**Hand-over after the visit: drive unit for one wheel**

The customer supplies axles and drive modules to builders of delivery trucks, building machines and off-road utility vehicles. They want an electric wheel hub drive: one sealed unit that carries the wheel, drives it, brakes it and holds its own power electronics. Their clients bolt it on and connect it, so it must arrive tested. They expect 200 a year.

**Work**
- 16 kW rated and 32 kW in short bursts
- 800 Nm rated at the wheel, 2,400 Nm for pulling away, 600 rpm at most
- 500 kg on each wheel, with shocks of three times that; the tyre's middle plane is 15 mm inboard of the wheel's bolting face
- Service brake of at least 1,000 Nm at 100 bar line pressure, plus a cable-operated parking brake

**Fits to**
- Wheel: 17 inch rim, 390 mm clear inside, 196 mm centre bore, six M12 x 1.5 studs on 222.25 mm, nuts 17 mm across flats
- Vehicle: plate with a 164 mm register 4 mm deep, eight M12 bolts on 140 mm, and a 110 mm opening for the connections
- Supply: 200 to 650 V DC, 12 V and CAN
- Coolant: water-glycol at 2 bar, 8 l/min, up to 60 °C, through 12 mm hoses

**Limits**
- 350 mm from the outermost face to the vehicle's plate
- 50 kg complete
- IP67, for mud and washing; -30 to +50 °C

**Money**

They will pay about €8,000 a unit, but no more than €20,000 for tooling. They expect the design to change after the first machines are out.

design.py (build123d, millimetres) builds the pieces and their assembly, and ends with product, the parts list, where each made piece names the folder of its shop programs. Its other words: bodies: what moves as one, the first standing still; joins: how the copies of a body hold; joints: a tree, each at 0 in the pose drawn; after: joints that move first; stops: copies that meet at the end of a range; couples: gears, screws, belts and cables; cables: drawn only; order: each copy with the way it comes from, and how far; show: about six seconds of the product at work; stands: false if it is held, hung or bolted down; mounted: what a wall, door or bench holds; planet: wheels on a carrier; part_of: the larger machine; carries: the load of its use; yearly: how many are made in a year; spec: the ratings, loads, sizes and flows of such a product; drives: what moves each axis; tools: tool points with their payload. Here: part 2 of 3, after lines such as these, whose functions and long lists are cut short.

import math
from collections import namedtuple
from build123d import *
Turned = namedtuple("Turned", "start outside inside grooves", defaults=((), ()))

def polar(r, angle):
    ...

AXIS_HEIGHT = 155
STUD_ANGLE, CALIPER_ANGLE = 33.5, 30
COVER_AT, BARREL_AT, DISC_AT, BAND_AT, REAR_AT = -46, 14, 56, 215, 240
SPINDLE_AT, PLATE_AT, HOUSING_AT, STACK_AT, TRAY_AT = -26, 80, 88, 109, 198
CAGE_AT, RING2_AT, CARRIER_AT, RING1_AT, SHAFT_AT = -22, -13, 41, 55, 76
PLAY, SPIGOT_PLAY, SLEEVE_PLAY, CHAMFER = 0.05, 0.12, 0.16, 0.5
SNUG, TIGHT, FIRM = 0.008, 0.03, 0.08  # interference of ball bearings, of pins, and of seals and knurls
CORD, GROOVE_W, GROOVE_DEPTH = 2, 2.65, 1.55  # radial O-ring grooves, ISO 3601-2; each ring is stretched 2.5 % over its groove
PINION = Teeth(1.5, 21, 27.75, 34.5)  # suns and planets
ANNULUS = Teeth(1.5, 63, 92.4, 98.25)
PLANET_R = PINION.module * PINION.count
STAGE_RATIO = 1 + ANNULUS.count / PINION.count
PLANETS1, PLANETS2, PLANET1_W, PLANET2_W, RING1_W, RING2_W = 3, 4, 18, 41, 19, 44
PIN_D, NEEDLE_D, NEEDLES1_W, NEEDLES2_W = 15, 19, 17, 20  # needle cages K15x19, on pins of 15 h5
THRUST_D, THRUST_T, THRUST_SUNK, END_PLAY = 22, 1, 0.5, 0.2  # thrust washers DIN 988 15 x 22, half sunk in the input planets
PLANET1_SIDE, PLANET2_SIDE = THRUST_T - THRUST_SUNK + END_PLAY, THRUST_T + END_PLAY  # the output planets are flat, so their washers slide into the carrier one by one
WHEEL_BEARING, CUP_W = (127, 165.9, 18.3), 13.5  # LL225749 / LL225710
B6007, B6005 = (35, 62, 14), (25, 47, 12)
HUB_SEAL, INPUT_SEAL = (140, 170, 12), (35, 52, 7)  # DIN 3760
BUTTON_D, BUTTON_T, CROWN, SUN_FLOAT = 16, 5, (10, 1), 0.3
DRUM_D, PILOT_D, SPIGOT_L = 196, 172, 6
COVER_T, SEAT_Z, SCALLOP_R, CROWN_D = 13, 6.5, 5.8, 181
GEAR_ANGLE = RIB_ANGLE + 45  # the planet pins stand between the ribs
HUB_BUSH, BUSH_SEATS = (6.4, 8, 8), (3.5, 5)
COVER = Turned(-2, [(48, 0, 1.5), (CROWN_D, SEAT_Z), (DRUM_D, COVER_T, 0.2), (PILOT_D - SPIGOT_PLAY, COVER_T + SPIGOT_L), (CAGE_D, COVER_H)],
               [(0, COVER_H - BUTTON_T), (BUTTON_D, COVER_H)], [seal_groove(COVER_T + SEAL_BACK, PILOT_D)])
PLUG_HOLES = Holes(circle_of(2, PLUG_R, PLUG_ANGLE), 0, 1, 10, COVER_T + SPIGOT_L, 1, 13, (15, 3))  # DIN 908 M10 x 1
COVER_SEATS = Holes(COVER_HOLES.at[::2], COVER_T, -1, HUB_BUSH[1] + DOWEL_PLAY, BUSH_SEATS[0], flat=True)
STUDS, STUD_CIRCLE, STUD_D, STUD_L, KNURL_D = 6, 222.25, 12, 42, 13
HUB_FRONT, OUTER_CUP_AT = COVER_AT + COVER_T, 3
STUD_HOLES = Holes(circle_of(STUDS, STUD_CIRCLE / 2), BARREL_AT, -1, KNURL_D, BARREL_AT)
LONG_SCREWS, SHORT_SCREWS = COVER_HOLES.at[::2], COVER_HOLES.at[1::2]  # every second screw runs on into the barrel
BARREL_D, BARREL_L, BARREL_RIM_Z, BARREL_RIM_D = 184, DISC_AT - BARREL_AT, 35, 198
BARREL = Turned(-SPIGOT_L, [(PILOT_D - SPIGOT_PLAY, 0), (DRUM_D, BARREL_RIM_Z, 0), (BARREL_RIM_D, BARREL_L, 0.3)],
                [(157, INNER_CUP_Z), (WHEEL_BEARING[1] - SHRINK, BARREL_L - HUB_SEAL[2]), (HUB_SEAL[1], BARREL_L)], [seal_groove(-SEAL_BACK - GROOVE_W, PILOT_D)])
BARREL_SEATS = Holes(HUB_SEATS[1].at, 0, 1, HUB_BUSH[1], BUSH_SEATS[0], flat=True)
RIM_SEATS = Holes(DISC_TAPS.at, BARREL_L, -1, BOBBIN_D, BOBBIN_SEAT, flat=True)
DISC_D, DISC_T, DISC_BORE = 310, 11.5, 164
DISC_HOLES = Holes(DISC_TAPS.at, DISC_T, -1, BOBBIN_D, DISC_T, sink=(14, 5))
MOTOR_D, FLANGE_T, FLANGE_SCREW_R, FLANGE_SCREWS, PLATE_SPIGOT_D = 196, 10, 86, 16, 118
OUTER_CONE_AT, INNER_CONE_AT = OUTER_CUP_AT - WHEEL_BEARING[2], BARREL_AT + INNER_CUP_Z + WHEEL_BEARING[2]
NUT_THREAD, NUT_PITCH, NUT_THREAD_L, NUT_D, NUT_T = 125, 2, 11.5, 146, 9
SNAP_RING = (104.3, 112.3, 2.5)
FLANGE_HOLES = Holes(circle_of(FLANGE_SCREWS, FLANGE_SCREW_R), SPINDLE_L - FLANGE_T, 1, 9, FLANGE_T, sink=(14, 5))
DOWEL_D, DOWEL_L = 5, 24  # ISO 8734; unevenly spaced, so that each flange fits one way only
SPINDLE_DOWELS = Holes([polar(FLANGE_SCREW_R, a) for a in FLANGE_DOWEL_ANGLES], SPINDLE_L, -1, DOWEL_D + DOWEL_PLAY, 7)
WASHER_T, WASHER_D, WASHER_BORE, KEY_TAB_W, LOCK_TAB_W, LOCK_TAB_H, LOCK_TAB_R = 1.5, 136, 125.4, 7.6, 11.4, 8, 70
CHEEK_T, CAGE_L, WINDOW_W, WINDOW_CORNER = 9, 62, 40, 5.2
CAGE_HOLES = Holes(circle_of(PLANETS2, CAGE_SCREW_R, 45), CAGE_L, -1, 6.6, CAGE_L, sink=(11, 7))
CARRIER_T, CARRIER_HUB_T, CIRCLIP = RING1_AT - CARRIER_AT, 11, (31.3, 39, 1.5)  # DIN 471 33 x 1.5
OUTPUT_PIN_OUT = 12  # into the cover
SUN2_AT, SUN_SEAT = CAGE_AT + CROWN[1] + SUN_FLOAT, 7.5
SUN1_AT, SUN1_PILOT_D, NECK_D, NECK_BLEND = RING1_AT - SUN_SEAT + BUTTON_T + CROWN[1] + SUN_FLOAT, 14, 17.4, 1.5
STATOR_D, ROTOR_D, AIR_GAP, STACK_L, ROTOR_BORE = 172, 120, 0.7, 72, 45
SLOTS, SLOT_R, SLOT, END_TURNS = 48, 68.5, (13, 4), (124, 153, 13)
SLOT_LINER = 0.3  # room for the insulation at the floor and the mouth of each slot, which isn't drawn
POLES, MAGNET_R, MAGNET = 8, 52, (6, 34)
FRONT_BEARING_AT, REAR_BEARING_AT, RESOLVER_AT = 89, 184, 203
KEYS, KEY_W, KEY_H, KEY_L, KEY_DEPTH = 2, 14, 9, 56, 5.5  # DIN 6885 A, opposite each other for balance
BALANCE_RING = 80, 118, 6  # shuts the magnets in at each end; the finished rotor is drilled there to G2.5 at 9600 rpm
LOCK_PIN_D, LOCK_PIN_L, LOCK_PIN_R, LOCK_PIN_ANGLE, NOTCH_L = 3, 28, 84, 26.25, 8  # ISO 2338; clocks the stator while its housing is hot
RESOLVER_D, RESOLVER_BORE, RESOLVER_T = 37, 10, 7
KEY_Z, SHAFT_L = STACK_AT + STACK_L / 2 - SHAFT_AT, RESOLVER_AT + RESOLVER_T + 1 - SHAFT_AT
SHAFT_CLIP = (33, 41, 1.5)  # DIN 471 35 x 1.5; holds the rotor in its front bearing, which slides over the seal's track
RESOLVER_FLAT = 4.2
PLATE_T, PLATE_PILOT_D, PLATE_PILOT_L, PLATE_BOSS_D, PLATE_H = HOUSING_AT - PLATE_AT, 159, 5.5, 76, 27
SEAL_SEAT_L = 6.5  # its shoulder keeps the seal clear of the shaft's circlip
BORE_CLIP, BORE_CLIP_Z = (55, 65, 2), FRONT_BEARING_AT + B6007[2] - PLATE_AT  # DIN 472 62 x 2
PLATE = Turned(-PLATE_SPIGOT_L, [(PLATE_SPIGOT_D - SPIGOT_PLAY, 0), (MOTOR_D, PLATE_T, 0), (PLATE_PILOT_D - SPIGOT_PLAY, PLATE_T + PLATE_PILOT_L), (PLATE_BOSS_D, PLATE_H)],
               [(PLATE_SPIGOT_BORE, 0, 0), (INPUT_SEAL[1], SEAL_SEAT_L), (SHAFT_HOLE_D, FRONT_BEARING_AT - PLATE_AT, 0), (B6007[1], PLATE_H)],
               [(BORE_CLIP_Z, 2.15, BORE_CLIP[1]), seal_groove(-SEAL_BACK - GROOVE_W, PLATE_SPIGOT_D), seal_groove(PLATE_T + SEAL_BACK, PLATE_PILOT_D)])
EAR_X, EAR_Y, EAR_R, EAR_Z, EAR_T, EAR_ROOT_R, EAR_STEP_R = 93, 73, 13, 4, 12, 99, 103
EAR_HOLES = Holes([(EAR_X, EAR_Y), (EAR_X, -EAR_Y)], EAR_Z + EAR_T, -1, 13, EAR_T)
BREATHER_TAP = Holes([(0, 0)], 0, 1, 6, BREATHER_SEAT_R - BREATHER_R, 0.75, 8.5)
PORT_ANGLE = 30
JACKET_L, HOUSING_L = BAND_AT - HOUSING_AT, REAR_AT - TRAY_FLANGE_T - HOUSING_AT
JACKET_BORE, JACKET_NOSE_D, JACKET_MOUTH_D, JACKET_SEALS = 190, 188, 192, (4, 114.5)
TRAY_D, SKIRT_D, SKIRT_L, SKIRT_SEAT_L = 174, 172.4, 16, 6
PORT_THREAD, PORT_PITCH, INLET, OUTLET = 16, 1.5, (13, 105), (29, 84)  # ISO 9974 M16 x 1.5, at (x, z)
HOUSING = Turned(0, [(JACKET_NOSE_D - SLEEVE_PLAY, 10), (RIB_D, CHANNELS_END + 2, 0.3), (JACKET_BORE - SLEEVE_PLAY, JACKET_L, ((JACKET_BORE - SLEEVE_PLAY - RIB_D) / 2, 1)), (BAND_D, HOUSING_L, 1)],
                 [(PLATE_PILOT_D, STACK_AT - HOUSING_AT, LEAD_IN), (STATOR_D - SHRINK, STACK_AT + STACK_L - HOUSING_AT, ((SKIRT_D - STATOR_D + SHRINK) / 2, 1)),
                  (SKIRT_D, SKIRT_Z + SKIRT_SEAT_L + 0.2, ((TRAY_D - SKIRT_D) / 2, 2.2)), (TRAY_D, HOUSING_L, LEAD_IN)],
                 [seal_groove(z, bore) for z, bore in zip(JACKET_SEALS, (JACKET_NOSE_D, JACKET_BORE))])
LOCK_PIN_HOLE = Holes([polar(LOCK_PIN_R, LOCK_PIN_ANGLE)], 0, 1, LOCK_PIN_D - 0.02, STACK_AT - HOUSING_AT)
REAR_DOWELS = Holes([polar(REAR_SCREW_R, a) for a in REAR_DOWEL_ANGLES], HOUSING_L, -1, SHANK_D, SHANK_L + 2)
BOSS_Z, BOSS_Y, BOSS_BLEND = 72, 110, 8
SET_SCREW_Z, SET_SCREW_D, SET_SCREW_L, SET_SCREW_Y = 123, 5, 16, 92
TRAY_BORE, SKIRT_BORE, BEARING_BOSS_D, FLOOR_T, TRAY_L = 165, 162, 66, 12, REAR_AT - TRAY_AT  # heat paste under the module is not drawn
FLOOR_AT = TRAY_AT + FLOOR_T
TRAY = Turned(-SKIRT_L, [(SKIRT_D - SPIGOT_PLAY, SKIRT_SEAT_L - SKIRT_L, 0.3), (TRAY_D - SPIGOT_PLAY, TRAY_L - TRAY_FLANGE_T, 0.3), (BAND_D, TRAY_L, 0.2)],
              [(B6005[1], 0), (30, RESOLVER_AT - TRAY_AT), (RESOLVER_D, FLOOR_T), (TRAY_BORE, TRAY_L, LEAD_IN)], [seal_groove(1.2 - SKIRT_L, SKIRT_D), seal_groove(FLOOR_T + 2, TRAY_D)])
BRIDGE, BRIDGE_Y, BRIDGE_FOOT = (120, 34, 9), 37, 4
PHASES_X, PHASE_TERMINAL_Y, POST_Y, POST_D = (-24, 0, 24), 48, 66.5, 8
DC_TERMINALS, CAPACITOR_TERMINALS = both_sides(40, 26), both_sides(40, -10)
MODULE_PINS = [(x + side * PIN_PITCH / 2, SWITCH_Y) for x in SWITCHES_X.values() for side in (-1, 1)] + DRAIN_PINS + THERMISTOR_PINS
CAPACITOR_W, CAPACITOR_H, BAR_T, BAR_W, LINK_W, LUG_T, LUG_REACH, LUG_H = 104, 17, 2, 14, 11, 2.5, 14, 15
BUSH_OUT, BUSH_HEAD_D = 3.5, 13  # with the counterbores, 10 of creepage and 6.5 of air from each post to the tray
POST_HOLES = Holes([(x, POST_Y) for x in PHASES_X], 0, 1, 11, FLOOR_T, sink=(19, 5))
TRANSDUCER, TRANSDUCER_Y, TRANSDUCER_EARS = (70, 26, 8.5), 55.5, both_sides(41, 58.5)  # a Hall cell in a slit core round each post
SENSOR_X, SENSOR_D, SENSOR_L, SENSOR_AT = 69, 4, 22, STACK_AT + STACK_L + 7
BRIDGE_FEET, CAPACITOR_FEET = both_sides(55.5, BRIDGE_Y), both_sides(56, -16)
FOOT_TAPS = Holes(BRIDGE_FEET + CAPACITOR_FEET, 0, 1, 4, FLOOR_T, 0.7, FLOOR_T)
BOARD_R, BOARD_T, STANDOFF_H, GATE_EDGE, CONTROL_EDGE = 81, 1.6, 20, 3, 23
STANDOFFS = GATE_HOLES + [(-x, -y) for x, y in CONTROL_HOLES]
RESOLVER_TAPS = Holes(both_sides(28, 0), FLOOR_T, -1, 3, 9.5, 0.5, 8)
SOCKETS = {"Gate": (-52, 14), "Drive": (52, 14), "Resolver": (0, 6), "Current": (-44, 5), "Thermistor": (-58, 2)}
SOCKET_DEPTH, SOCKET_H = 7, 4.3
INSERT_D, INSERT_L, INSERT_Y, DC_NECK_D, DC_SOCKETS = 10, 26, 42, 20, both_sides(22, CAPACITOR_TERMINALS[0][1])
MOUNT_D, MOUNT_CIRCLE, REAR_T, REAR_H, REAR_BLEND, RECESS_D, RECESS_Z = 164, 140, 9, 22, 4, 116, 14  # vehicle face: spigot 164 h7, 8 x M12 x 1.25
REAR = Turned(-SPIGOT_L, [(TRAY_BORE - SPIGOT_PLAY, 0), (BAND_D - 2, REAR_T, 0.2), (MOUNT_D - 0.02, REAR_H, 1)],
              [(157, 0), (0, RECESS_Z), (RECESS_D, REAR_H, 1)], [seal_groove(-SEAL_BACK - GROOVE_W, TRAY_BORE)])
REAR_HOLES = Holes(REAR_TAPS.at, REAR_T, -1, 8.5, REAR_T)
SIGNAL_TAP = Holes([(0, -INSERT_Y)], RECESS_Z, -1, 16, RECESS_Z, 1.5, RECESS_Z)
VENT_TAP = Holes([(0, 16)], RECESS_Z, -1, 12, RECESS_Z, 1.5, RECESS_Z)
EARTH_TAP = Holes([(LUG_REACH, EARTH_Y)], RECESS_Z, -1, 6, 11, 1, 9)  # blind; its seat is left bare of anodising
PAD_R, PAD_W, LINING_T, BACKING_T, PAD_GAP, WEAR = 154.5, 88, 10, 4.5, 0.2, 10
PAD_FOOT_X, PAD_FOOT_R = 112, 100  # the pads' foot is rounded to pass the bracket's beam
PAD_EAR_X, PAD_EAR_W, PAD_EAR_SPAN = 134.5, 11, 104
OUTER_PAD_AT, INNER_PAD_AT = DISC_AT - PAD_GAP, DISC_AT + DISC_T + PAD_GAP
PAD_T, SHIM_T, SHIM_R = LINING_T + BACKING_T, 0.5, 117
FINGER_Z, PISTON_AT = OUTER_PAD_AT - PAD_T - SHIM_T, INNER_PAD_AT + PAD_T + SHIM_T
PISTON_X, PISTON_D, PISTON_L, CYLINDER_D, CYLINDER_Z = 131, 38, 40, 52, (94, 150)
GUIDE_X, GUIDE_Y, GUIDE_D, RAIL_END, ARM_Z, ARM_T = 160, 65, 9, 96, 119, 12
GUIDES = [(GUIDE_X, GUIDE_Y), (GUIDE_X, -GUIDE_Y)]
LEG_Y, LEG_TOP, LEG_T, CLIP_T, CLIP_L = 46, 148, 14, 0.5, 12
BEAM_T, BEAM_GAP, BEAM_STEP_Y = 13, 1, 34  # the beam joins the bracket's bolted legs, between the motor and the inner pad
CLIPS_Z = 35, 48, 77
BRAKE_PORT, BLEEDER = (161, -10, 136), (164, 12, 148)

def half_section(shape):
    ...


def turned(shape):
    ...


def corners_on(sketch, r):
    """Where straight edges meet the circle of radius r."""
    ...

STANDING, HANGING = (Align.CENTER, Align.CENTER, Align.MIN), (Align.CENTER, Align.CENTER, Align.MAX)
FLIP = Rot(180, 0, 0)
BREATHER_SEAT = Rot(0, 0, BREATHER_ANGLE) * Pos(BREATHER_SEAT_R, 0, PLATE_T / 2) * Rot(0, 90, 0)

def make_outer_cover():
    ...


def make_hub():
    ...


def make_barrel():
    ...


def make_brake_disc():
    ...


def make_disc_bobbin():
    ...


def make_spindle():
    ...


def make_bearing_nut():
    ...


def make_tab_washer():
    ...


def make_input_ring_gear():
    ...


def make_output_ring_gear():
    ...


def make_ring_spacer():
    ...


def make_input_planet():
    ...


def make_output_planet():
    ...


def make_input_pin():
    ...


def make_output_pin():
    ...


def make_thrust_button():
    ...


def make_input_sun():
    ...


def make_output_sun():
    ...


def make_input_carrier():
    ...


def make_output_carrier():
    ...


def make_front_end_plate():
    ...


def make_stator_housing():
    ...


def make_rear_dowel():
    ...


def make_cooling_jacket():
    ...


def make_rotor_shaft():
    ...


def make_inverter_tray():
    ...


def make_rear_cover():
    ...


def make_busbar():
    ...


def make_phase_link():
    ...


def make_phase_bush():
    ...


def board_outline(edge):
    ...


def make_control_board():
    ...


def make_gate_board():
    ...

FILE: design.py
# ---- Bought: screws, bearings and seals
def socket_screw(d, length, head_d, head_h, key, domed=False):
    with BuildPart() as screw:
        revolve(half_section(Turned(-length, [(d, 0, 0)])), Axis.Z)
        chamfer(screw.edges().sort_by(Axis.Z)[0], d / 10)
        if head_h:
            Cylinder(head_d / 2, head_h, align=STANDING)
            fillet(screw.edges().sort_by(Axis.Z)[-1], head_h * 0.8 if domed else d / 10)
        with BuildSketch(Plane.XY.offset(head_h)):
            RegularPolygon(key / 2, 6, major_radius=False)
        extrude(amount=-0.55 * (head_h or d), mode=Mode.SUBTRACT)
    return screw.part


def fitting(thread, length, flats, height, steps=(), bore=0):
    """A thread toward -z under a hexagon, and round steps of (diameter, z) above it."""
    with BuildPart() as piece:
        Cylinder(thread / 2, length, align=HANGING)
        chamfer(piece.edges().sort_by(Axis.Z)[0], min(thread / 10, 0.6))
        with BuildSketch():
            RegularPolygon(flats / 2, 6, major_radius=False)
        extrude(amount=height)
        if steps:
            revolve(half_section(Turned(height - 1, steps)), Axis.Z)
        if bore:
            Hole(bore / 2)
    return piece.part


def ring(bore, outside, width, edge=0):
    return turned(Turned(0, [(outside, width, edge)], [(bore, width, edge)]))


def open_ring(bore, outside, width):
    with BuildPart() as clip:
        add(ring(bore, outside, width))
        Box(outside, outside / 8, 2 * width, align=(Align.MIN, Align.CENTER, Align.CENTER), mode=Mode.SUBTRACT)
    return clip.part


def o_ring(bore):
    with BuildPart() as seal:
        Torus(bore / 2 - GROOVE_DEPTH + CORD / 2, CORD / 2)
    return seal.part


def ball_bearing(bore, outside, width):
    """The inner ring with the track of its balls, and the outer ring with its shields."""
    race = bore + 0.32 * (outside - bore)
    track = [(race, width / 3, 0), (race + 1, 2 * width / 3, 0), (race, width, 0)]
    return turned(Turned(0, track, [(bore, width, 0.3)])), turned(Turned(0, [(outside, width, 0.3)], [(d + 0.06, z, 0) for d, z, _ in track]))


def wheel_bearing():
    """The cone with its rollers, its back face on z = 0, and the cup."""
    bore, outside, width = WHEEL_BEARING[0] / 2, WHEEL_BEARING[1] / 2, WHEEL_BEARING[2]
    front = width - CUP_W
    with BuildPart() as cone:
        with BuildSketch(Plane.XZ):
            Polygon((bore + 1, 0), (71, 0), (72, 2.5), (80.3, front), (77.3, width - 1), (68, width - 0.8), (bore + 0.5, width - 0.8), (bore, width - 1.3), (bore, 1), align=None)
        revolve(axis=Axis.Z)
    with BuildPart() as cup:
        with BuildSketch(Plane.XZ):
            Polygon((80.33, front), (outside, front), (outside, width - 1), (outside - 1, width), (77.33, width), (77.33, width - 1), align=None)
        revolve(axis=Axis.Z)
    return cone.part, cup.part


def lip_seal(shaft, outside, width):
    r, rim = shaft / 2, (outside + FIRM) / 2
    with BuildPart() as seal:
        with BuildSketch(Plane.XZ):
            Polygon((rim - 2, 0), (rim - 0.5, 0), (rim, 0.5), (rim, width - 0.5), (rim - 0.5, width), (r + 0.5, width), (r + 1, width / 2), (r - 0.1, 2), (r - 0.1, 1.5),
                    (r + 1, 0.5), (r + 3, 0.5), (r + 3, width - 2), (rim - 2, width - 2), align=None)
        revolve(axis=Axis.Z)
    return seal.part


def make_wheel_stud():
    return turned(Turned(-BARREL_AT - STUD_L, [(STUD_D, -BARREL_AT - 3, 1), (KNURL_D + FIRM, 0, 0.3), (18, 4)]))  # the knurl is drawn smooth


def make_caliper_bolt():
    """EN 1665 M12 x 25."""
    with BuildPart() as bolt:
        add(fitting(12, 25, 18, 11.5))
        with BuildSketch(Plane.XZ):  # the flange, which spreads the clamp over the aluminium ear
            Polygon((0, 0), (13, 0), (13, 1.8), (8, 3.6), (0, 3.6), align=None)
        revolve(axis=Axis.Z)
    return bolt.part


def make_rotor_key():
    with BuildPart() as key:
        with BuildSketch(Plane.YZ):
            SlotOverall(KEY_L, KEY_W, rotation=90)
        extrude(amount=KEY_H)
    return key.part


def make_coolant_fitting():
    with BuildPart() as elbow:
        add(fitting(PORT_THREAD, 10, 19, 5, [(17, 21)]))
        with Locations(Plane.XZ.shift_origin((0, 0, 13))):
            add(turned(Turned(0, [(12, 24, 0), (13.5, 28, 0.6)])))
            Cylinder(4.5, 28, align=STANDING, mode=Mode.SUBTRACT)
        with Locations((0, 0, 18.5)):
            Cylinder(5.5, 30, align=HANGING, mode=Mode.SUBTRACT)
    return elbow.part


# ---- Bought: the frameless motor kit and the resolver
def make_stator_core():
    with BuildPart() as core:
        add(ring(ROTOR_D + 2 * AIR_GAP, STATOR_D, STACK_L, 0.4))
        with PolarLocations(SLOT_R, SLOTS):
            Box(*SLOT, STACK_L, align=STANDING, mode=Mode.SUBTRACT)
        with PolarLocations(LOCK_PIN_R + 1, 1, LOCK_PIN_ANGLE):
            Box(7, LOCK_PIN_D + PLAY, NOTCH_L, align=STANDING, mode=Mode.SUBTRACT)
    return core.part


POST_TOP = FLOOR_AT + BRIDGE[2] - STACK_AT


def make_stator_winding():
    with BuildPart() as winding:
        with Locations((0, 0, -END_TURNS[2]), (0, 0, STACK_L + 3)):
            add(ring(*END_TURNS[:2], END_TURNS[2] - 3, 3))
        with Locations((0, 0, -7)), PolarLocations(SLOT_R, SLOTS):
            Box(SLOT[0] - 2 * SLOT_LINER, SLOT[1], STACK_L + 14, align=STANDING)
        with Locations(*[(x, y, POST_TOP) for x, y in POST_HOLES.at]):
            Cylinder(POST_D / 2, POST_TOP - STACK_L - 9, align=HANGING)
            Cylinder(2.5, 10, align=HANGING, mode=Mode.SUBTRACT)
        with Locations((SENSOR_X, 0, SENSOR_AT - STACK_AT)):
            Cylinder((SENSOR_D + PLAY) / 2, SENSOR_L, align=STANDING, mode=Mode.SUBTRACT)
    return winding.part


def make_rotor_core():
    with BuildPart() as core:
        add(ring(ROTOR_BORE, ROTOR_D, STACK_L, CHAMFER))
        with BuildSketch():
            with PolarLocations(MAGNET_R, POLES):
                Rectangle(*MAGNET)
            with PolarLocations(36, POLES, 180 / POLES):
                Circle(6)
            Rectangle(ROTOR_BORE + 2 * 3.8, KEY_W)
        extrude(amount=STACK_L, mode=Mode.SUBTRACT)
    return core.part


def make_rotor_magnet():
    with BuildPart() as magnet:
        Box(*MAGNET, STACK_L, align=STANDING)
    return magnet.part


def make_resolver_stator():
    with BuildPart() as stator:
        add(ring(0, RESOLVER_D - PLAY, RESOLVER_T + 3, CHAMFER))
        with BuildSketch(Plane.XY.offset(RESOLVER_T)):
            SlotCenterToCenter(2 * RESOLVER_TAPS.at[0][0], 8)
        extrude(amount=1.5)
        Hole(9.5)
        with Locations(*RESOLVER_TAPS.at):
            Hole(1.7)
    return stator.part


def make_resolver_rotor():
    with BuildPart() as rotor:
        add(ring(RESOLVER_BORE, 18, RESOLVER_T, CHAMFER))
        with Locations((RESOLVER_FLAT + 1.03, 0, CHAMFER)):
            Box(2, 8, RESOLVER_T - 2 * CHAMFER, align=STANDING)
    return rotor.part


# ---- Bought: the power stage
BRIDGE_TERMINALS = DC_TERMINALS + [(x, PHASE_TERMINAL_Y) for x in PHASES_X]


def make_power_module():
    with BuildPart() as module:
        with Locations((0, BRIDGE_Y)):
            Box(*BRIDGE, align=STANDING)
        fillet(module.edges().filter_by(Axis.Z), 3)
        with Locations(*[(x, y, BRIDGE_FOOT) for x, y in BRIDGE_FEET]):
            Box(10, 10, BRIDGE[2], align=STANDING, mode=Mode.SUBTRACT)
            Hole(2.25)
        with Locations(*[(x, y, BRIDGE[2]) for x, y in BRIDGE_TERMINALS]):
            Cylinder(2.5, 7.5, align=HANGING, mode=Mode.SUBTRACT)
        with Locations(*[(x, y, BRIDGE[2]) for x, y in MODULE_PINS]):
            Cylinder(0.4, STANDOFF_H + 2.5 - BRIDGE[2], align=STANDING)
    return module.part


def make_link_capacitor():
    with BuildPart() as capacitor:
        with BuildSketch():
            add(board_outline(CONTROL_EDGE), rotation=180)
            Rectangle(CAPACITOR_W, 2 * BOARD_R + 2, mode=Mode.INTERSECT)
        extrude(amount=CAPACITOR_H)
        with Locations((0, -INSERT_Y)):  # bears the control board where the signal plug pushes
            Cylinder(6, STANDOFF_H, align=STANDING)
        with Locations(*[(x, y - 4) for x, y in CAPACITOR_TERMINALS]):
            Box(BAR_W, 22, BRIDGE[2], align=STANDING)
        with Locations(*[(x * 0.95, y - 4) for x, y in CAPACITOR_FEET]):
            Box(16, 18, BRIDGE_FOOT, align=STANDING)
        with Locations(*CAPACITOR_FEET):
            Hole(2.25)
        with Locations(*[(x, y, BRIDGE[2]) for x, y in CAPACITOR_TERMINALS]):
            Cylinder(3, 7.5, align=HANGING, mode=Mode.SUBTRACT)
    return capacitor.part


def make_current_transducer():
    with BuildPart() as transducer:
        with BuildSketch() as case:
            with Locations((0, TRANSDUCER_Y)):
                Rectangle(*TRANSDUCER[:2], align=(Align.CENTER, Align.MIN))
            Circle(BOARD_R, mode=Mode.INTERSECT)
            fillet(case.vertices(), 2)
        extrude(amount=TRANSDUCER[2])
        with Locations((0, TRANSDUCER_EARS[0][1])):
            Box(2 * TRANSDUCER_EARS[0][0] + 6, 6, 2, align=STANDING)
        with Locations(*POST_HOLES.at):
            Hole(BUSH_HEAD_D / 2 + 0.15)
        with Locations(*TRANSDUCER_EARS):
            Hole(1.7)
    return transducer.part


def make_dc_socket():
    """z = 0 lies on the busbar, with the tab toward +x; the collar seals under the rear cover."""
    reach, collar = CAPACITOR_TERMINALS[0][0] - DC_SOCKETS[0][0], REAR_AT - BAR_AT - BAR_T
    top = collar + RECESS_Z + 18
    with BuildPart() as socket:
        revolve(half_section(Turned(0, [(16, collar - 4), (24, collar), (DC_NECK_D, collar + RECESS_Z + 7), (17, top, 1)], [(0, top - 16), (9, top)])), Axis.Z)
        with BuildSketch():
            with Locations((reach / 2, 0)):
                SlotCenterToCenter(reach, 13)
            with Locations((reach, 0)):
                Circle(3.2, mode=Mode.SUBTRACT)
        extrude(amount=LUG_T)
    return socket.part


def make_socket_nut():
    with BuildPart() as nut:
        with BuildSketch():
            RegularPolygon(12, 6, major_radius=False)
            Circle(DC_NECK_D / 2, mode=Mode.SUBTRACT)
        extrude(amount=4)
    return nut.part


def make_breather():
    """z = 0 is the seat of its sealing ring."""
    with BuildPart() as breather:
        with Locations((0, 0, 1)):
            add(fitting(BREATHER_TAP.d, 8, 10, 3, [(9, 5)]))
        Cylinder(3.8, 1, align=STANDING)
    return breather.part


def make_cable_lug():
    with BuildPart() as lug:
        with BuildSketch():
            with Locations((-LUG_REACH / 2, 0)):
                SlotCenterToCenter(LUG_REACH, 13)
            Circle(3.2, mode=Mode.SUBTRACT)
        extrude(amount=LUG_T)
        with Locations((-LUG_REACH, 0)):
            Cylinder(5.5, LUG_H, align=STANDING)
    return lug.part


def make_standoff():
    with BuildPart() as standoff:
        add(fitting(3, 6, 5.5, STANDOFF_H))
        with Locations((0, 0, STANDOFF_H)):
            Cylinder(1.5, 7, align=HANGING, mode=Mode.SUBTRACT)
    return standoff.part


def board_socket(pins):
    """A side-entry socket with its latched plug; the leads leave toward -y."""
    with BuildPart() as socket:
        Box(1.25 * pins + 3.25, SOCKET_DEPTH - 2, SOCKET_H, align=(Align.CENTER, Align.MIN, Align.MIN))
        with Locations((0, -1, SOCKET_H / 2)):
            Box(1.25 * pins + 1.25, 2, SOCKET_H - 1)
    return socket.part


# ---- Bought: the floating caliper
def radial(x, y, z):
    """A plane on the caliper's back, looking away from the wheel's axis."""
    return Plane((x, y, z), (0, 1, 0), (1, 0, 0))


def make_caliper_bracket():
    leg = [(112, LEG_Y), (LEG_TOP, LEG_Y), (LEG_TOP, 55), (153, 58), (166, 59), (166, 71), (150, 72)]
    heel = EAR_X - 6, EAR_Y - 9
    with BuildPart() as bracket:
        with BuildSketch(Plane.XY.offset(22)) as outer_leg:
            Polygon(*leg, (119, 58), (112, 54), align=None)
            fillet(outer_leg.vertices().filter_by_position(Axis.Y, 56, 80), 2.5)
        extrude(amount=DISC_AT - 1.5 - 22)
        with BuildSketch(Plane.XZ):  # the tie bar
            with Locations((124, 26)):
                RectangleRounded(10, 8, 2)
        extrude(amount=-LEG_Y - 4)
        with BuildSketch(Plane.XZ) as side:
            Polygon((119, 22), (132, 22), (149, 28), (168, 47), (168, 60), (111, 60), (111, 34), align=None)
            fillet(side.vertices().filter_by_position(Axis.Y, 0, 50), 5)
        extrude(amount=-80, mode=Mode.INTERSECT)
        with BuildSketch(Plane.YZ) as plan:
            Polygon((0, 21), (40, 21), (56, 28), (74, 48), (74, 60), (0, 60), align=None)
            fillet(plan.vertices().filter_by_position(Axis.X, 30, 60), 20)
        extrude(amount=180, mode=Mode.INTERSECT)
        with BuildSketch(Plane.XY.offset(47)):  # the rail over the disc, which holds the guide pin
            with Locations(GUIDES[0]):
                RectangleRounded(16, 14.5, 4)
        extrude(amount=RAIL_END - 47)
        with BuildSketch(Plane.XY.offset(RAIL_END)):
            with Locations((GUIDE_X, GUIDE_Y + 1)):
                RectangleRounded(20, 22, 5)
        extrude(amount=-WEAR - 2)
        with BuildSketch(Plane.XY.offset(PLATE_AT + EAR_Z)):  # the leg that is bolted on
            Polygon(*leg, (EAR_X + 3, EAR_Y + 11), heel, align=None)
            with Locations((EAR_X, EAR_Y)):
                Circle(12)
                Circle(6, mode=Mode.SUBTRACT)
        extrude(amount=-LEG_T)
        with BuildSketch(Plane.XY.offset(PLATE_AT + EAR_Z - LEG_T)):  # the beam
            Polygon((0, 0), (LEG_TOP, 0), (LEG_TOP, LEG_Y), heel, align=None)
            Circle(MOTOR_D / 2 + BEAM_GAP, mode=Mode.SUBTRACT)
            with Locations((PAD_FOOT_X + PAD_FOOT_R, 0)):
                Circle(PAD_FOOT_R + BEAM_GAP, mode=Mode.SUBTRACT)
        extrude(amount=BEAM_T)
        with BuildSketch(Plane.XY.offset(PLATE_AT - BEAM_GAP)):  # its step under the ear's root
            Circle(EAR_STEP_R + BEAM_GAP)
            Rectangle(DISC_D, 2 * BEAM_STEP_Y, mode=Mode.SUBTRACT)
        extrude(amount=EAR_T, mode=Mode.SUBTRACT)
        with Locations((*GUIDES[0], RAIL_END)):
            Cylinder(GUIDE_D / 2, 46, align=HANGING, mode=Mode.SUBTRACT)
            Cylinder(8.6, WEAR, align=HANGING, mode=Mode.SUBTRACT)
        with Locations((PAD_EAR_X, 0, 28)):
            Box(PAD_EAR_W + 2 * CLIP_T + 0.1, PAD_EAR_SPAN + 2 * CLIP_T + 0.1, 60, align=STANDING, mode=Mode.SUBTRACT)
        mirror(about=Plane.XZ)
    return bracket.part

def make_caliper_body():
    with BuildPart() as body:
        with BuildSketch(Plane.XZ) as bridge:
            Polygon((128, 31), (168, 27), (180, 35), (180, 94), (168, 103), (128, 108), (128, CYLINDER_Z[0]), (158, CYLINDER_Z[0]), (158, FINGER_Z), (128, FINGER_Z), align=None)
            fillet(bridge.vertices().filter_by_position(Axis.X, 160, 190), 9)
        revolve(axis=Axis.Z, revolution_arc=25)
        mirror(about=Plane.XZ)
        with BuildSketch(Plane.YZ.offset(PISTON_X - 0.5)):
            with Locations((0, 67)):
                RectangleRounded(2 * LEG_Y - 1.5, 86, 18)
        extrude(amount=60, mode=Mode.INTERSECT)
        with BuildSketch() as section:  # the bridge's round shoulders
            Circle(179.8)
            Rectangle(DISC_D, 2 * LEG_Y - 2, align=(Align.MIN, Align.CENTER), mode=Mode.INTERSECT)
            fillet(corners_on(section, 179.8), 9)
        extrude(amount=ARM_Z, mode=Mode.INTERSECT)
        with BuildSketch():  # the gap between the fingers
            with Locations((PISTON_X + 4, 0)):
                Ellipse(33, 21)
        extrude(amount=FINGER_Z + 1, mode=Mode.SUBTRACT)
        with BuildSketch(Plane.YZ.offset(152)):  # the window over the inner pad
            with Locations((0, 91)):
                SlotOverall(80, 30, rotation=90)
        extrude(amount=40, mode=Mode.SUBTRACT)
        with BuildSketch(Plane.YZ.offset(173.5)):  # the cast notch in the upper shoulder
            with Locations((-36, 39)):
                SlotOverall(17, 3.5, rotation=90)
        extrude(amount=10, mode=Mode.SUBTRACT)
        with Locations((PISTON_X, 0, 0)):
            add(turned(Turned(CYLINDER_Z[0], [(CYLINDER_D + 3, 100, 1), (CYLINDER_D, 114), (CYLINDER_D + 4, 119, 1), (CYLINDER_D, CYLINDER_Z[1], 3)])))
        with BuildSketch(Plane.XY.offset(100)):  # the shoulders beside the cylinder
            with Locations((138, 0)):
                RectangleRounded(26, 72, 9)
        extrude(amount=CYLINDER_Z[1] - 104)
        with BuildSketch(Plane.XY.offset(ARM_Z)):  # the arms to the guide pins
            Polygon((120, -26), (153, -71), (167, -60), (154, -32), (154, 32), (167, 60), (153, 71), (120, 26), align=None)
            with Locations(*GUIDES):
                Circle(9.5)
                Circle(4.2, mode=Mode.SUBTRACT)
        extrude(amount=ARM_T)
        with BuildSketch(Plane.XY.offset(ARM_Z)):  # the lug for the parking cable's clip
            with Locations((140, 66)):
                RectangleRounded(19, 40, 3)
        extrude(amount=5)
        with Locations(radial(*BRAKE_PORT)):  # M10 x 1
            Cylinder(8.5, 16, align=HANGING)
            Cylinder(5, 7, align=HANGING, mode=Mode.SUBTRACT)
        with Locations(radial(*BLEEDER)):
            Cylinder(6, 24, align=HANGING)
            Cylinder(3.5, 8, align=HANGING, mode=Mode.SUBTRACT)
        with Locations((PISTON_X, 0, CYLINDER_Z[0])):
            Cylinder(PISTON_D / 2, PISTON_AT + PISTON_L + WEAR - CYLINDER_Z[0], align=STANDING, mode=Mode.SUBTRACT)
    return body.part


def make_cable_bracket():
    with BuildPart() as bracket:
        with BuildSketch(Plane.YZ.offset(152)):
            with BuildLine():
                arm = ARM_Z + ARM_T
                Spline((-33, arm), (-28, 154), (-17, 168), (0, 175), (18, 169), (35, 158))
                Spline((35, 158), (47, 158), (55, 151), (57.5, 139))
                Polyline((57.5, 139), (57.5, arm), (22, arm), (22, 155))
                Spline((22, 155), (8, 163), (-8, 161), (-19, 151), (-23, arm))
                Line((-23, arm), (-33, arm))
            make_face()
            with Locations((29, 144)):
                Circle(3, mode=Mode.SUBTRACT)
        extrude(amount=8)
    return bracket.part


def make_parking_lever():
    with BuildPart() as lever:
        add(turned(Turned(0, [(16, 5, 0), (30, 8, 1), (28, 8.5), (30, 11.5, 1), (28, 12), (30, 15, 1), (12, 24)])))
        with BuildSketch(Plane.XY.offset(15)):
            Circle(17)
            with Locations((6, 12)):
                SlotCenterToCenter(28, 16, rotation=65)
        extrude(amount=4)
    return lever.part


def make_port_cap():
    with BuildPart() as cap:
        add(turned(Turned(-6, [(10, 0), (16, 7, 2)])))
        with Locations((3, 8, 6.5)):
            Sphere(6)
        with BuildSketch(Plane.XY.offset(3)):
            with Locations((2, 1.5)):
                SlotOverall(25, 7, rotation=12)
        extrude(amount=3)
    return cap.part


def make_guide_pin():
    """z = 0 bears on the body's arm; the ribs are its boot."""
    ribs = [step for z in (-20, -16, -12) for step in ((17, z, 0.8), (14, z + 1))]
    with BuildPart() as pin:
        revolve(half_section(Turned(-56, [(GUIDE_D - 0.08, RAIL_END - ARM_Z), *ribs, (17, -6, 0.8)])), Axis.Z)
        with BuildSketch():
            RegularPolygon(8.5, 6, major_radius=False)
        extrude(amount=-7)
        Cylinder(4, 12, align=HANGING, mode=Mode.SUBTRACT)
    return pin.part


def pad_outline(margin=0):
    with BuildSketch() as sketch:
        Circle(PAD_R - margin)
        with Locations((PAD_FOOT_X + PAD_FOOT_R, 0)):
            Circle(PAD_FOOT_R - margin, mode=Mode.INTERSECT)
        Rectangle(DISC_D, PAD_W - 2 * margin, align=(Align.MIN, Align.CENTER), mode=Mode.INTERSECT)
        fillet(sketch.edges().filter_by(GeomType.LINE).vertices(), 5)
    return sketch.sketch


def make_pad_shim():
    with BuildPart() as shim:
        with BuildSketch():
            add(pad_outline(2))
            Circle(SHIM_R, mode=Mode.SUBTRACT)
        extrude(amount=SHIM_T)
    return shim.part


def make_brake_pad():
    """z = 0 is the face that rubs."""
    with BuildPart() as pad:
        extrude(pad_outline(), PAD_T)
        with Locations((PAD_EAR_X, 0, LINING_T)):
            Box(PAD_EAR_W, PAD_EAR_SPAN, BACKING_T, align=STANDING)
    return pad.part


def make_pad_clip():
    low, high, floor = PAD_EAR_X - PAD_EAR_W / 2 - 0.05, PAD_EAR_X + PAD_EAR_W / 2 + 0.05, PAD_EAR_SPAN / 2 + 0.05
    with BuildPart() as clip:
        with BuildSketch():
            Polygon((low, LEG_Y), (low, floor), (high, floor), (high, LEG_Y - CLIP_T), (LEG_TOP + CLIP_T, LEG_Y - CLIP_T), (LEG_TOP + CLIP_T, 55), (LEG_TOP, 55), (LEG_TOP, LEG_Y),
                    (high + CLIP_T, LEG_Y), (high + CLIP_T, floor + CLIP_T), (low - CLIP_T, floor + CLIP_T), (low - CLIP_T, LEG_Y), align=None)
        extrude(amount=CLIP_L / 2, both=True)
    return clip.part


# ---- Frames: z along the wheel's axis; x toward a stud, a planet or the caliper
def frame(angle):
    y, z = polar(1, 180 - angle)
    return Location(Plane((0, 0, AXIS_HEIGHT), (0, y, z), (1, 0, 0)))


WHEEL, FIXED = frame(STUD_ANGLE), frame(CALIPER_ANGLE)
GEARS, PORTS = WHEEL * Rot(0, 0, GEAR_ANGLE), FIXED * Rot(0, 0, PORT_ANGLE)
# Where the carriers stand against the fixed rings, and the suns that mesh there
CARRIER_TURN = GEAR_ANGLE + CALIPER_ANGLE - STUD_ANGLE
MIDDLE_TURN, ROTOR_TURN = CARRIER_TURN * STAGE_RATIO, CARRIER_TURN * STAGE_RATIO ** 2
MIDDLE, ROTOR = FIXED * Rot(0, 0, MIDDLE_TURN), FIXED * Rot(0, 0, ROTOR_TURN)
PLANET_RATIO = -ANNULUS.count / PINION.count
PLANET1_AT, PLANET2_AT = RING1_AT + PLANET1_SIDE, RING2_AT + PLANET2_SIDE
BAR_AT, BOARD_AT, RECESS_AT = FLOOR_AT + BRIDGE[2], FLOOR_AT + STANDOFF_H, REAR_AT + RECESS_Z
CONTROL = PORTS * Rot(0, 0, 180)
FITTINGS = [PORTS * Pos(x, BOSS_Y, HOUSING_AT + z) * Rot(-90, 0, 0) * Rot(0, 0, -90) for x, z in (INLET, OUTLET)]
KEY_PLACES = [ROTOR * at_key for at_key in PolarLocations(ROTOR_BORE / 2 - KEY_DEPTH, KEYS)]


def planet_frames(count, turn):
    return [FIXED * Rot(0, 0, a) * Pos(PLANET_R, 0) * Rot(0, 0, a * PLANET_RATIO) for a in (turn + 360 * k / count for k in range(count))]


INPUT_PLANETS, OUTPUT_PLANETS = planet_frames(PLANETS1, MIDDLE_TURN), planet_frames(PLANETS2, CARRIER_TURN)


def at(z, place=(0, 0)):
    return Pos(*place, z)


def in_groove(station, groove):
    return at(station + groove[0] + GROOVE_W / 2)


def socket_place(name):
    board, edge = (PORTS, GATE_EDGE) if name == "Gate" else (CONTROL, CONTROL_EDGE)
    return board * Pos(SOCKETS[name][0], edge + 1, BOARD_AT + BOARD_T)


if __name__ == "__main__":
    cone, cup = wheel_bearing()
    front_inner, front_outer = ball_bearing(*B6007)
    rear_inner, rear_outer = ball_bearing(*B6005)
    input_planet, output_planet, input_pin, output_pin = make_input_planet(), make_output_planet(), make_input_pin(), make_output_pin()
    needles1, needles2 = (ring(PIN_D, NEEDLE_D, width) for width in (NEEDLES1_W, NEEDLES2_W))
    thrust_washer, stud, magnet = ring(PIN_D + 0.1, THRUST_D, THRUST_T), make_wheel_stud(), make_rotor_magnet()
    m6x20, m6x65, m8x25 = socket_screw(6, 20, 10, 6, 5), socket_screw(6, 65, 10, 6, 5), socket_screw(8, 25, 13, 8, 6)
    low_m8x25, oil_plug = socket_screw(8, 25, 13, 5, 5), socket_screw(10, 8, 14, 3, 5)
    m3x8, m4x12 = socket_screw(3, 8, 5.5, 3, 2.5), socket_screw(4, 12, 7, 4, 3)
    button_m3, button_m5, button_m6 = socket_screw(3, 6, 5.7, 1.65, 2, True), socket_screw(5, 8, 9.5, 2.75, 3, True), socket_screw(6, 10, 10.5, 3.3, 4, True)
    dowel, rear_dowel = ring(0, DOWEL_D, DOWEL_L, CHAMFER), make_rear_dowel()
    hub_bush, bobbin, hub_o_ring = ring(*HUB_BUSH, 0.2), make_disc_bobbin(), o_ring(PILOT_D)
    rotor_key, balance_ring, button = make_rotor_key(), ring(*BALANCE_RING, CHAMFER), make_thrust_button()
    busbar, link, bush, standoff = make_busbar(), make_phase_link(), make_phase_bush(), make_standoff()
    dc_socket, socket_nut, elbow = make_dc_socket(), make_socket_nut(), make_coolant_fitting()
    pad, shim, clip, guide_pin = make_brake_pad(), make_pad_shim(), make_pad_clip(), make_guide_pin()
    guide_bolt, caliper_bolt = fitting(8, 22, 13, 6), make_caliper_bolt()

    assembly = Compound(children=[
        PORTS * at(HOUSING_AT) * make_stator_housing(),  # Stator housing-1
        PORTS * at(HOUSING_AT) * make_cooling_jacket(),  # Cooling jacket-1
        PORTS * in_groove(HOUSING_AT, HOUSING.grooves[0]) * o_ring(JACKET_NOSE_D),  # Jacket nose O-ring-1
        PORTS * in_groove(HOUSING_AT, HOUSING.grooves[1]) * o_ring(JACKET_BORE),  # Jacket O-ring-1
        PORTS * Pos(0, SET_SCREW_Y + SET_SCREW_L, HOUSING_AT + SET_SCREW_Z) * Rot(-90, 0, 0) * socket_screw(SET_SCREW_D, SET_SCREW_L, 0, 0, 2.5),  # Jacket set screw-1
        *[place * elbow for place in FITTINGS],  # Coolant fitting
        PORTS * at(STACK_AT) * make_stator_core(),  # Stator core-1
        PORTS * at(STACK_AT) * make_stator_winding(),  # Stator winding-1
        PORTS * Pos(SENSOR_X, 0, SENSOR_AT) * ring(0, SENSOR_D, SENSOR_L, CHAMFER),  # Thermistor-1
        PORTS * at(HOUSING_AT + 0.5, LOCK_PIN_HOLE.at[0]) * ring(0, LOCK_PIN_D, LOCK_PIN_L, 0.3),  # Lock pin-1
        FIXED * at(PLATE_AT) * make_front_end_plate(),  # Front end plate-1
        FIXED * in_groove(PLATE_AT, PLATE.grooves[1]) * o_ring(PLATE_SPIGOT_D),  # Spindle O-ring-1
        FIXED * in_groove(PLATE_AT, PLATE.grooves[2]) * o_ring(PLATE_PILOT_D),  # Housing O-ring-1
        FIXED * at(PLATE_AT) * BREATHER_SEAT * make_breather(),  # Breather-1
        FIXED * at(PLATE_AT + SEAL_SEAT_L - INPUT_SEAL[2]) * lip_seal(*INPUT_SEAL),  # Input seal-1
        FIXED * at(FRONT_BEARING_AT) * front_outer,  # Front bearing outer-1
        FIXED * at(FRONT_BEARING_AT) * front_inner,  # Front bearing inner-1
        FIXED * at(PLATE_AT + BORE_CLIP_Z) * open_ring(*BORE_CLIP),  # Bearing circlip-1
        ROTOR * at(SHAFT_AT) * make_rotor_shaft(),  # Rotor shaft-1
        ROTOR * at(FRONT_BEARING_AT - SHAFT_CLIP[2]) * open_ring(*SHAFT_CLIP),  # Shaft circlip-1
        *[place * at(SHAFT_AT + KEY_Z) * rotor_key for place in KEY_PLACES],  # Rotor key
        ROTOR * at(STACK_AT) * make_rotor_core(),  # Rotor core-1
        *[ROTOR * at(STACK_AT) * place * magnet for place in PolarLocations(MAGNET_R, POLES)],  # Rotor magnet
        *[ROTOR * at(z) * balance_ring for z in (STACK_AT - BALANCE_RING[2], STACK_AT + STACK_L)],  # Balance ring
        FIXED * at(REAR_BEARING_AT) * rear_inner,  # Rear bearing inner-1
        FIXED * at(REAR_BEARING_AT) * rear_outer,  # Rear bearing outer-1
        FIXED * at(REAR_BEARING_AT + B6005[2]) * ring(39, 46.6, TRAY_AT - REAR_BEARING_AT - B6005[2], 0.4),  # Wave spring-1
        FIXED * at(SPINDLE_AT) * make_spindle(),  # Spindle-1
        *[FIXED * at(PLATE_AT - FLANGE_T + FLANGE_HOLES.sink[1], p) * FLIP * low_m8x25 for p in FLANGE_HOLES.at],  # Spindle screw
        *[FIXED * at(PLATE_AT - 6, p) * dowel for p in SPINDLE_DOWELS.at],  # Housing dowel
        *[PORTS * at(HOUSING_AT + HOUSING_L, p) * rear_dowel for p in REAR_DOWELS.at],  # Rear dowel
        FIXED * at(RING2_AT - SNAP_RING[2]) * open_ring(*SNAP_RING),  # Ring gear circlip-1
        FIXED * at(RING2_AT) * make_output_ring_gear(),  # Output ring gear-1
        FIXED * at(RING2_AT + RING2_W) * make_ring_spacer(),  # Ring spacer-1
        FIXED * at(RING1_AT) * make_input_ring_gear(),  # Input ring gear-1
        ROTOR * at(SUN1_AT) * make_input_sun(),  # Input sun-1
        MIDDLE * at(CARRIER_AT) * make_input_carrier(),  # Input carrier-1
        *[place * at(CARRIER_AT) * input_pin for place in INPUT_PLANETS],  # Input pin
        *[place * at(PLANET1_AT) * input_planet for place in INPUT_PLANETS],  # Input planet
        *[place * at(PLANET1_AT + 0.5) * needles1 for place in INPUT_PLANETS],  # Input needle cage
        *[place * at(z) * thrust_washer for z in (RING1_AT, PLANET1_AT + PLANET1_W + PLANET1_SIDE - THRUST_T) for place in INPUT_PLANETS],  # Thrust washer
        MIDDLE * at(SUN2_AT) * make_output_sun(),  # Output sun-1
        MIDDLE * at(CARRIER_AT + CARRIER_HUB_T) * open_ring(*CIRCLIP),  # Carrier circlip-1
        WHEEL * at(CAGE_AT - BUTTON_T) * button,  # Thrust button-1
        MIDDLE * at(RING1_AT - SUN_SEAT) * button,  # Thrust button-2
        GEARS * at(CAGE_AT) * make_output_carrier(),  # Output carrier-1
        *[place * at(CAGE_AT - OUTPUT_PIN_OUT) * output_pin for place in OUTPUT_PLANETS],  # Output pin
        *[place * at(PLANET2_AT) * output_planet for place in OUTPUT_PLANETS],  # Output planet
        *[place * at(PLANET2_AT + PLANET2_W / 2 + z) * needles2 for z in (-NEEDLES2_W, 0) for place in OUTPUT_PLANETS],  # Output needle cage
        *[place * at(z) * thrust_washer for z in (RING2_AT, PLANET2_AT + PLANET2_W + PLANET2_SIDE - THRUST_T) for place in OUTPUT_PLANETS],  # Thrust washer
        FIXED * at(OUTER_CONE_AT) * cone,  # Wheel bearing cone-1
        FIXED * at(OUTER_CONE_AT) * cup,  # Wheel bearing cup-1
        FIXED * at(INNER_CONE_AT) * FLIP * cone,  # Wheel bearing cone-2
        FIXED * at(INNER_CONE_AT) * FLIP * cup,  # Wheel bearing cup-2
        FIXED * at(OUTER_CONE_AT - WASHER_T) * make_tab_washer(),  # Tab washer-1
        FIXED * at(OUTER_CONE_AT - WASHER_T - NUT_T) * make_bearing_nut(),  # Bearing nut-1
        WHEEL * make_hub(),  # Hub-1
        *[WHEEL * at(BARREL_AT, p) * stud for p in STUD_HOLES.at],  # Wheel stud
        WHEEL * at(BARREL_AT) * make_barrel(),  # Barrel-1
        WHEEL * at(BARREL_AT + BARREL_L - HUB_SEAL[2]) * lip_seal(*HUB_SEAL),  # Hub seal-1
        WHEEL * at(DISC_AT) * make_brake_disc(),  # Brake disc-1
        *[WHEEL * at(DISC_AT + DISC_T - DISC_HOLES.sink[1], p) * low_m8x25 for p in DISC_HOLES.at],  # Disc screw
        WHEEL * at(COVER_AT) * make_outer_cover(),  # Outer cover-1
        WHEEL * in_groove(COVER_AT, COVER.grooves[0]) * hub_o_ring,  # Hub O-ring-1
        WHEEL * in_groove(BARREL_AT, BARREL.grooves[0]) * hub_o_ring,  # Hub O-ring-2
        *[WHEEL * at(HUB_FRONT - BUSH_SEATS[0], p) * hub_bush for p in COVER_SEATS.at],  # Hub dowel
        *[WHEEL * at(BARREL_AT + BUSH_SEATS[0] - HUB_BUSH[2], p) * hub_bush for p in BARREL_SEATS.at],  # Hub dowel
        *[WHEEL * at(DISC_AT, p) * bobbin for p in RIM_SEATS.at],  # Disc bobbin
        *[WHEEL * at(COVER_AT + SEAT_Z, p) * FLIP * m6x20 for p in SHORT_SCREWS],  # Cover screw
        *[WHEEL * at(COVER_AT + SEAT_Z, p) * FLIP * m6x65 for p in LONG_SCREWS],  # Barrel screw
        *[GEARS * at(CAGE_AT + CAGE_L - CAGE_HOLES.sink[1], p) * m6x65 for p in CAGE_HOLES.at],  # Carrier screw
        *[WHEEL * at(COVER_AT + PLUG_HOLES.sink[1], p) * FLIP * oil_plug for p in PLUG_HOLES.at],  # Oil plug
        PORTS * at(TRAY_AT) * make_inverter_tray(),  # Inverter tray-1
        PORTS * in_groove(TRAY_AT, TRAY.grooves[0]) * o_ring(SKIRT_D),  # Skirt O-ring-1
        PORTS * in_groove(TRAY_AT, TRAY.grooves[1]) * o_ring(TRAY_D),  # Tray O-ring-1
        ROTOR * at(RESOLVER_AT) * make_resolver_rotor(),  # Resolver rotor-1
        PORTS * at(RESOLVER_AT) * make_resolver_stator(),  # Resolver stator-1
        *[PORTS * at(FLOOR_AT + 1.5, p) * m3x8 for p in RESOLVER_TAPS.at],  # Resolver screw
        PORTS * at(FLOOR_AT) * make_power_module(),  # Power module-1
        PORTS * at(FLOOR_AT) * make_link_capacitor(),  # Link capacitor-1
        *[PORTS * at(FLOOR_AT + BRIDGE_FOOT, p) * m4x12 for p in FOOT_TAPS.at],  # Module screw
        *[PORTS * at(TRAY_AT, p) * bush for p in POST_HOLES.at],  # Phase bush
        PORTS * at(FLOOR_AT) * make_current_transducer(),  # Current transducer-1
        *[PORTS * at(FLOOR_AT + 2, p) * m3x8 for p in TRANSDUCER_EARS],  # Transducer screw
        *[PORTS * Pos(x, PHASE_TERMINAL_Y, BAR_AT) * link for x in PHASES_X],  # Phase link
        *[PORTS * at(BAR_AT, p) * busbar for p in CAPACITOR_TERMINALS],  # Busbar
        *[PORTS * at(BAR_AT + BAR_T, p) * button_m5 for p in BRIDGE_TERMINALS + POST_HOLES.at],  # Terminal screw
        *[PORTS * at(BAR_AT + BAR_T, p) * Rot(0, 0, turn) * dc_socket for p, turn in zip(DC_SOCKETS, (0, 180))],  # DC socket
        *[PORTS * at(BAR_AT + BAR_T + LUG_T, p) * button_m6 for p in CAPACITOR_TERMINALS],  # Lug screw
        *[PORTS * at(FLOOR_AT, p) * standoff for p in STANDOFFS],  # Standoff
        PORTS * at(BOARD_AT) * make_gate_board(),  # Gate board-1
        CONTROL * at(BOARD_AT) * make_control_board(),  # Control board-1
        *[PORTS * at(BOARD_AT + BOARD_T, p) * button_m3 for p in STANDOFFS],  # Board screw
        *[socket_place(name) * board_socket(SOCKETS[name][1]) for name in ("Gate", "Drive")],  # Drive connector
        socket_place("Resolver") * board_socket(SOCKETS["Resolver"][1]),  # Resolver connector-1
        socket_place("Current") * board_socket(SOCKETS["Current"][1]),  # Current connector-1
        socket_place("Thermistor") * board_socket(SOCKETS["Thermistor"][1]),  # Thermistor connector-1
        CONTROL * Pos(0, INSERT_Y, BOARD_AT + BOARD_T) * ring(0, INSERT_D, INSERT_L, 0.8),  # Vehicle connector-1
        PORTS * at(REAR_AT) * make_rear_cover(),  # Rear cover-1
        PORTS * in_groove(REAR_AT, REAR.grooves[0]) * o_ring(TRAY_BORE),  # Rear O-ring-1
        *[PORTS * at(REAR_AT + REAR_T, p) * m8x25 for p in REAR_HOLES.at],  # Rear screw
        *[PORTS * at(RECESS_AT, p) * socket_nut for p in DC_SOCKETS],  # Socket nut
        PORTS * at(RECESS_AT, SIGNAL_TAP.at[0]) * fitting(16, 7, 19, 4, [(12, 15)], INSERT_D + 0.3),  # Signal socket-1
        PORTS * at(RECESS_AT, VENT_TAP.at[0]) * fitting(12, 7, 16, 3, [(15, 8)]),  # Vent-1
        PORTS * at(RECESS_AT, EARTH_TAP.at[0]) * make_cable_lug(),  # Earth lug-1
        PORTS * at(RECESS_AT + LUG_T, EARTH_TAP.at[0]) * socket_screw(6, 10, 10, 6, 5),  # Earth screw-1
        FIXED * make_caliper_bracket(),  # Caliper bracket-1
        *[FIXED * at(PLATE_AT + EAR_Z + EAR_T, p) * caliper_bolt for p in EAR_HOLES.at],  # Caliper bolt
        *[FIXED * at(z) * Rot(turn, 0, 0) * clip for z in CLIPS_Z for turn in (0, 180)],  # Pad clip
        FIXED * make_caliper_body(),  # Caliper body-1
        *[FIXED * at(ARM_Z, p) * guide_pin for p in GUIDES],  # Guide pin
        *[FIXED * at(ARM_Z + ARM_T, p) * guide_bolt for p in GUIDES],  # Guide bolt
        FIXED * at(OUTER_PAD_AT) * FLIP * pad,  # Brake pad-1
        FIXED * at(INNER_PAD_AT) * pad,  # Brake pad-2
        *[FIXED * at(z) * shim for z in (FINGER_Z, PISTON_AT - SHIM_T)],  # Pad shim
        FIXED * Pos(PISTON_X, 0, PISTON_AT) * turned(Turned(0, [(PISTON_D - 0.06, PISTON_L)], [(28, 32), (0, PISTON_L)])),  # Brake piston-1
        FIXED * make_cable_bracket(),  # Parking cable bracket-1
        FIXED * Pos(PISTON_X, 0, CYLINDER_Z[1]) * make_parking_lever(),  # Parking lever-1
        FIXED * radial(*BRAKE_PORT).location * make_port_cap(),  # Port cap-1
        FIXED * radial(*BLEEDER).location * fitting(7, 8, 8, 3, [(5, 6, 0), (7, 10, 0.9)]),  # Bleeder-1
    ])


# ---- The product
def copies(name, last, first=1):
    return [f"{name}-{k}" for k in range(first, last + 1)]


def point(place, x=0, y=0, z=0):
    return [round(v, 4) for v in (place * Pos(x, y, z)).position]


def way(place, x, y, z):
    return [round(v, 6) for v in (place * Pos(x, y, z)).position - place.position]


def made(name, material, finish, **more):
    return {name: {"folder": name.lower().replace(" ", "_"), "material": material, "finish": finish, **more}}


def bought(name, material, finish, grams, **more):
    return {"bought": name, "material": material, "finish": finish, "grams": grams, **more}


def thread(d, pitch, start, end, male=True, place=(0, 0)):
    return {"male": male, "d": d, "pitch": pitch, "from": [*place, start], "to": [*place, end]}


def put(names, direction, travel):
    return {"put": [names] if isinstance(names, str) else names, "from": direction, "travel": travel}


def group(name, first, *steps):
    return {"group": name, "steps": [{"put": [first]}, *steps]}


def lead(d, finish, *stations):
    return {"d": d, "finish": finish, "through": [["frame", point(PORTS, *place), way(PORTS, *heading)] for place, heading in stations]}


INBOARD, OUTBOARD, DOWN, CENTRE = [1, 0, 0], [-1, 0, 0], [0, 0, -1], [0, 0, AXIS_HEIGHT]
AL7075, AL6061, CRMO, CASE_STEEL = "aluminium 7075-T6", "aluminium 6061-T6", "alloy steel 42CrMo4", "case-hardening steel 16MnCr5"
LAMINATIONS = "electrical steel M270-35A"  # insulated sheets of 0.35; each stack is drawn solid
MOTOR = "frameless permanent magnet motor kit 172 x 72, 48 slots, 8 poles, 650 V, 16 kW, 53 Nm rated, 158 Nm peak, 9600 rpm"
CALIPER = "floating brake caliper, 38 mm piston, with bracket, pads and parking lever"
RESOLVER = "variable reluctance resolver, size 15, 4X"
TAPERED = "tapered roller bearing LL225749/LL225710 127 x 165.9 x 18.3"
LEAD_Z, PLUG_Y, NECK_Z = BOARD_AT + BOARD_T + SOCKET_H / 2, 1 - CONTROL_EDGE, RECESS_AT - BAR_AT - BAR_T
SLIDING = ["Caliper body-1", *copies("Guide pin", 2), *copies("Guide bolt", 2), "Brake pad-1", "Pad shim-1", "Parking cable bracket-1", "Parking lever-1", "Port cap-1", "Bleeder-1"]
PRESSING = ["Brake piston-1", "Pad shim-2", "Brake pad-2"]
CONTROL_SOCKETS = ["Drive connector-2", "Vehicle connector-1", "Resolver connector-1", "Current connector-1", "Thermistor connector-1"]
RATED_NM, PEAK_NM, TOP_RPM, WHEEL_LOAD_KG = 800, 2400, 600, 500

product = {
    "name": "Geared in-wheel drive, 16 kW",
    "yearly": 200,
    "pieces": {
        **made("Outer cover", AL7075, "aluminium"),
        **made("Hub", AL7075, "aluminium"),
        **made("Barrel", AL7075, "#303234 anodised aluminium"),
        **made("Brake disc", CRMO, "#2e2e30 zinc flake"),
        **made("Disc bobbin", "stainless steel 303", "stainless steel"),
        **made("Spindle", CRMO, "steel", threads=[thread(NUT_THREAD, NUT_PITCH, 0, NUT_THREAD_L)]),
        **made("Bearing nut", "steel C45", "blackened steel", threads=[thread(NUT_THREAD, NUT_PITCH, 0, NUT_T, False)]),
        **made("Tab washer", "steel DC01", "steel", set=True),
        **made("Input ring gear", CRMO, "steel"),
        **made("Output ring gear", CRMO, "steel"),
        **made("Ring spacer", AL6061, "aluminium"),
        **made("Input sun", CASE_STEEL, "steel"),
        **made("Output sun", CASE_STEEL, "steel"),
        **made("Input planet", CASE_STEEL, "steel"),
        **made("Output planet", CASE_STEEL, "steel"),
        **made("Input pin", "bearing steel 100Cr6", "steel"),
        **made("Output pin", "bearing steel 100Cr6", "steel"),
        **made("Thrust button", "phosphor bronze", "bronze"),
        **made("Input carrier", CRMO, "steel"),
        **made("Output carrier", CRMO, "steel"),
        **made("Front end plate", AL7075, "aluminium"),
        **made("Stator housing", AL6061, "#b4b6b9 anodised aluminium"),
        **made("Cooling jacket", AL6061, "#b4b6b9 anodised aluminium"),
        **made("Rear dowel", "stainless steel 420", "stainless steel"),
        **made("Rotor shaft", CRMO, "steel"),
        **made("Inverter tray", AL6061, "aluminium"),
        **made("Rear cover", AL7075, "#b4b6b9 anodised aluminium"),
        **made("Busbar", "copper", "copper"),
        **made("Phase link", "copper", "copper"),
        **made("Phase bush", "PTFE", "white plastic"),
        **made("Gate board", "FR4", "green plastic"),
        **made("Control board", "FR4", "green plastic"),

        "Stator core": bought(MOTOR, LAMINATIONS, "dark grey paint", 4900),
        "Stator winding": bought(MOTOR, "copper", "copper", 2500, threads=[thread(5, 0.8, POST_TOP, POST_TOP - 10, False, p) for p in POST_HOLES.at]),
        "Rotor core": bought(MOTOR, LAMINATIONS, "steel", 3900),
        "Rotor magnet": bought(MOTOR, "NdFeB", "nickel", 110),
        "Balance ring": bought(MOTOR, "aluminium", "aluminium", 95),
        "Thermistor": bought("NTC thermistor probe 10 kohm, 4 x 22, potted in a PBT sleeve", "PBT-GF30", "white plastic", 1),
        "Resolver stator": bought(RESOLVER, LAMINATIONS, "black plastic", 45),
        "Resolver rotor": bought(RESOLVER, LAMINATIONS, "steel", 10),
        "Wheel bearing cone": bought(TAPERED, "steel", "steel", 660),
        "Wheel bearing cup": bought(TAPERED, "steel", "steel", 260),
        "Front bearing inner": bought("ball bearing 6007-2RZ/C3 35 x 62 x 14", "steel", "steel", 50),
        "Front bearing outer": bought("ball bearing 6007-2RZ/C3 35 x 62 x 14", "steel", "steel", 105),
        "Rear bearing inner": bought("ball bearing 6005-2RZ/C3 25 x 47 x 12", "steel", "steel", 26),
        "Rear bearing outer": bought("ball bearing 6005-2RZ/C3 25 x 47 x 12", "steel", "steel", 54),
        "Input needle cage": bought("needle roller bearing K15x19x17, cage and rollers", "steel", "steel", 10),
        "Output needle cage": bought("needle roller bearing K15x19x20, cage and rollers", "steel", "steel", 12),
        "Thrust washer": bought("hardened washer DIN 988 15 x 22 x 1", "steel", "steel", 1.6),
        "Wave spring": bought("bearing preload wave spring for a 47 bore, 3.5 free, 130 N at 2", "spring steel", "steel", 4),
        "Bearing circlip": bought("circlip DIN 472 62 x 2", "spring steel", "blackened steel", 12, flexible=True),
        "Shaft circlip": bought("circlip DIN 471 35 x 1.5", "spring steel", "blackened steel", 4, flexible=True),
        "Carrier circlip": bought("circlip DIN 471 33 x 1.5", "spring steel", "blackened steel", 4, flexible=True),
        "Ring gear circlip": bought("circlip for bores SB 110", "spring steel", "blackened steel", 28, flexible=True),
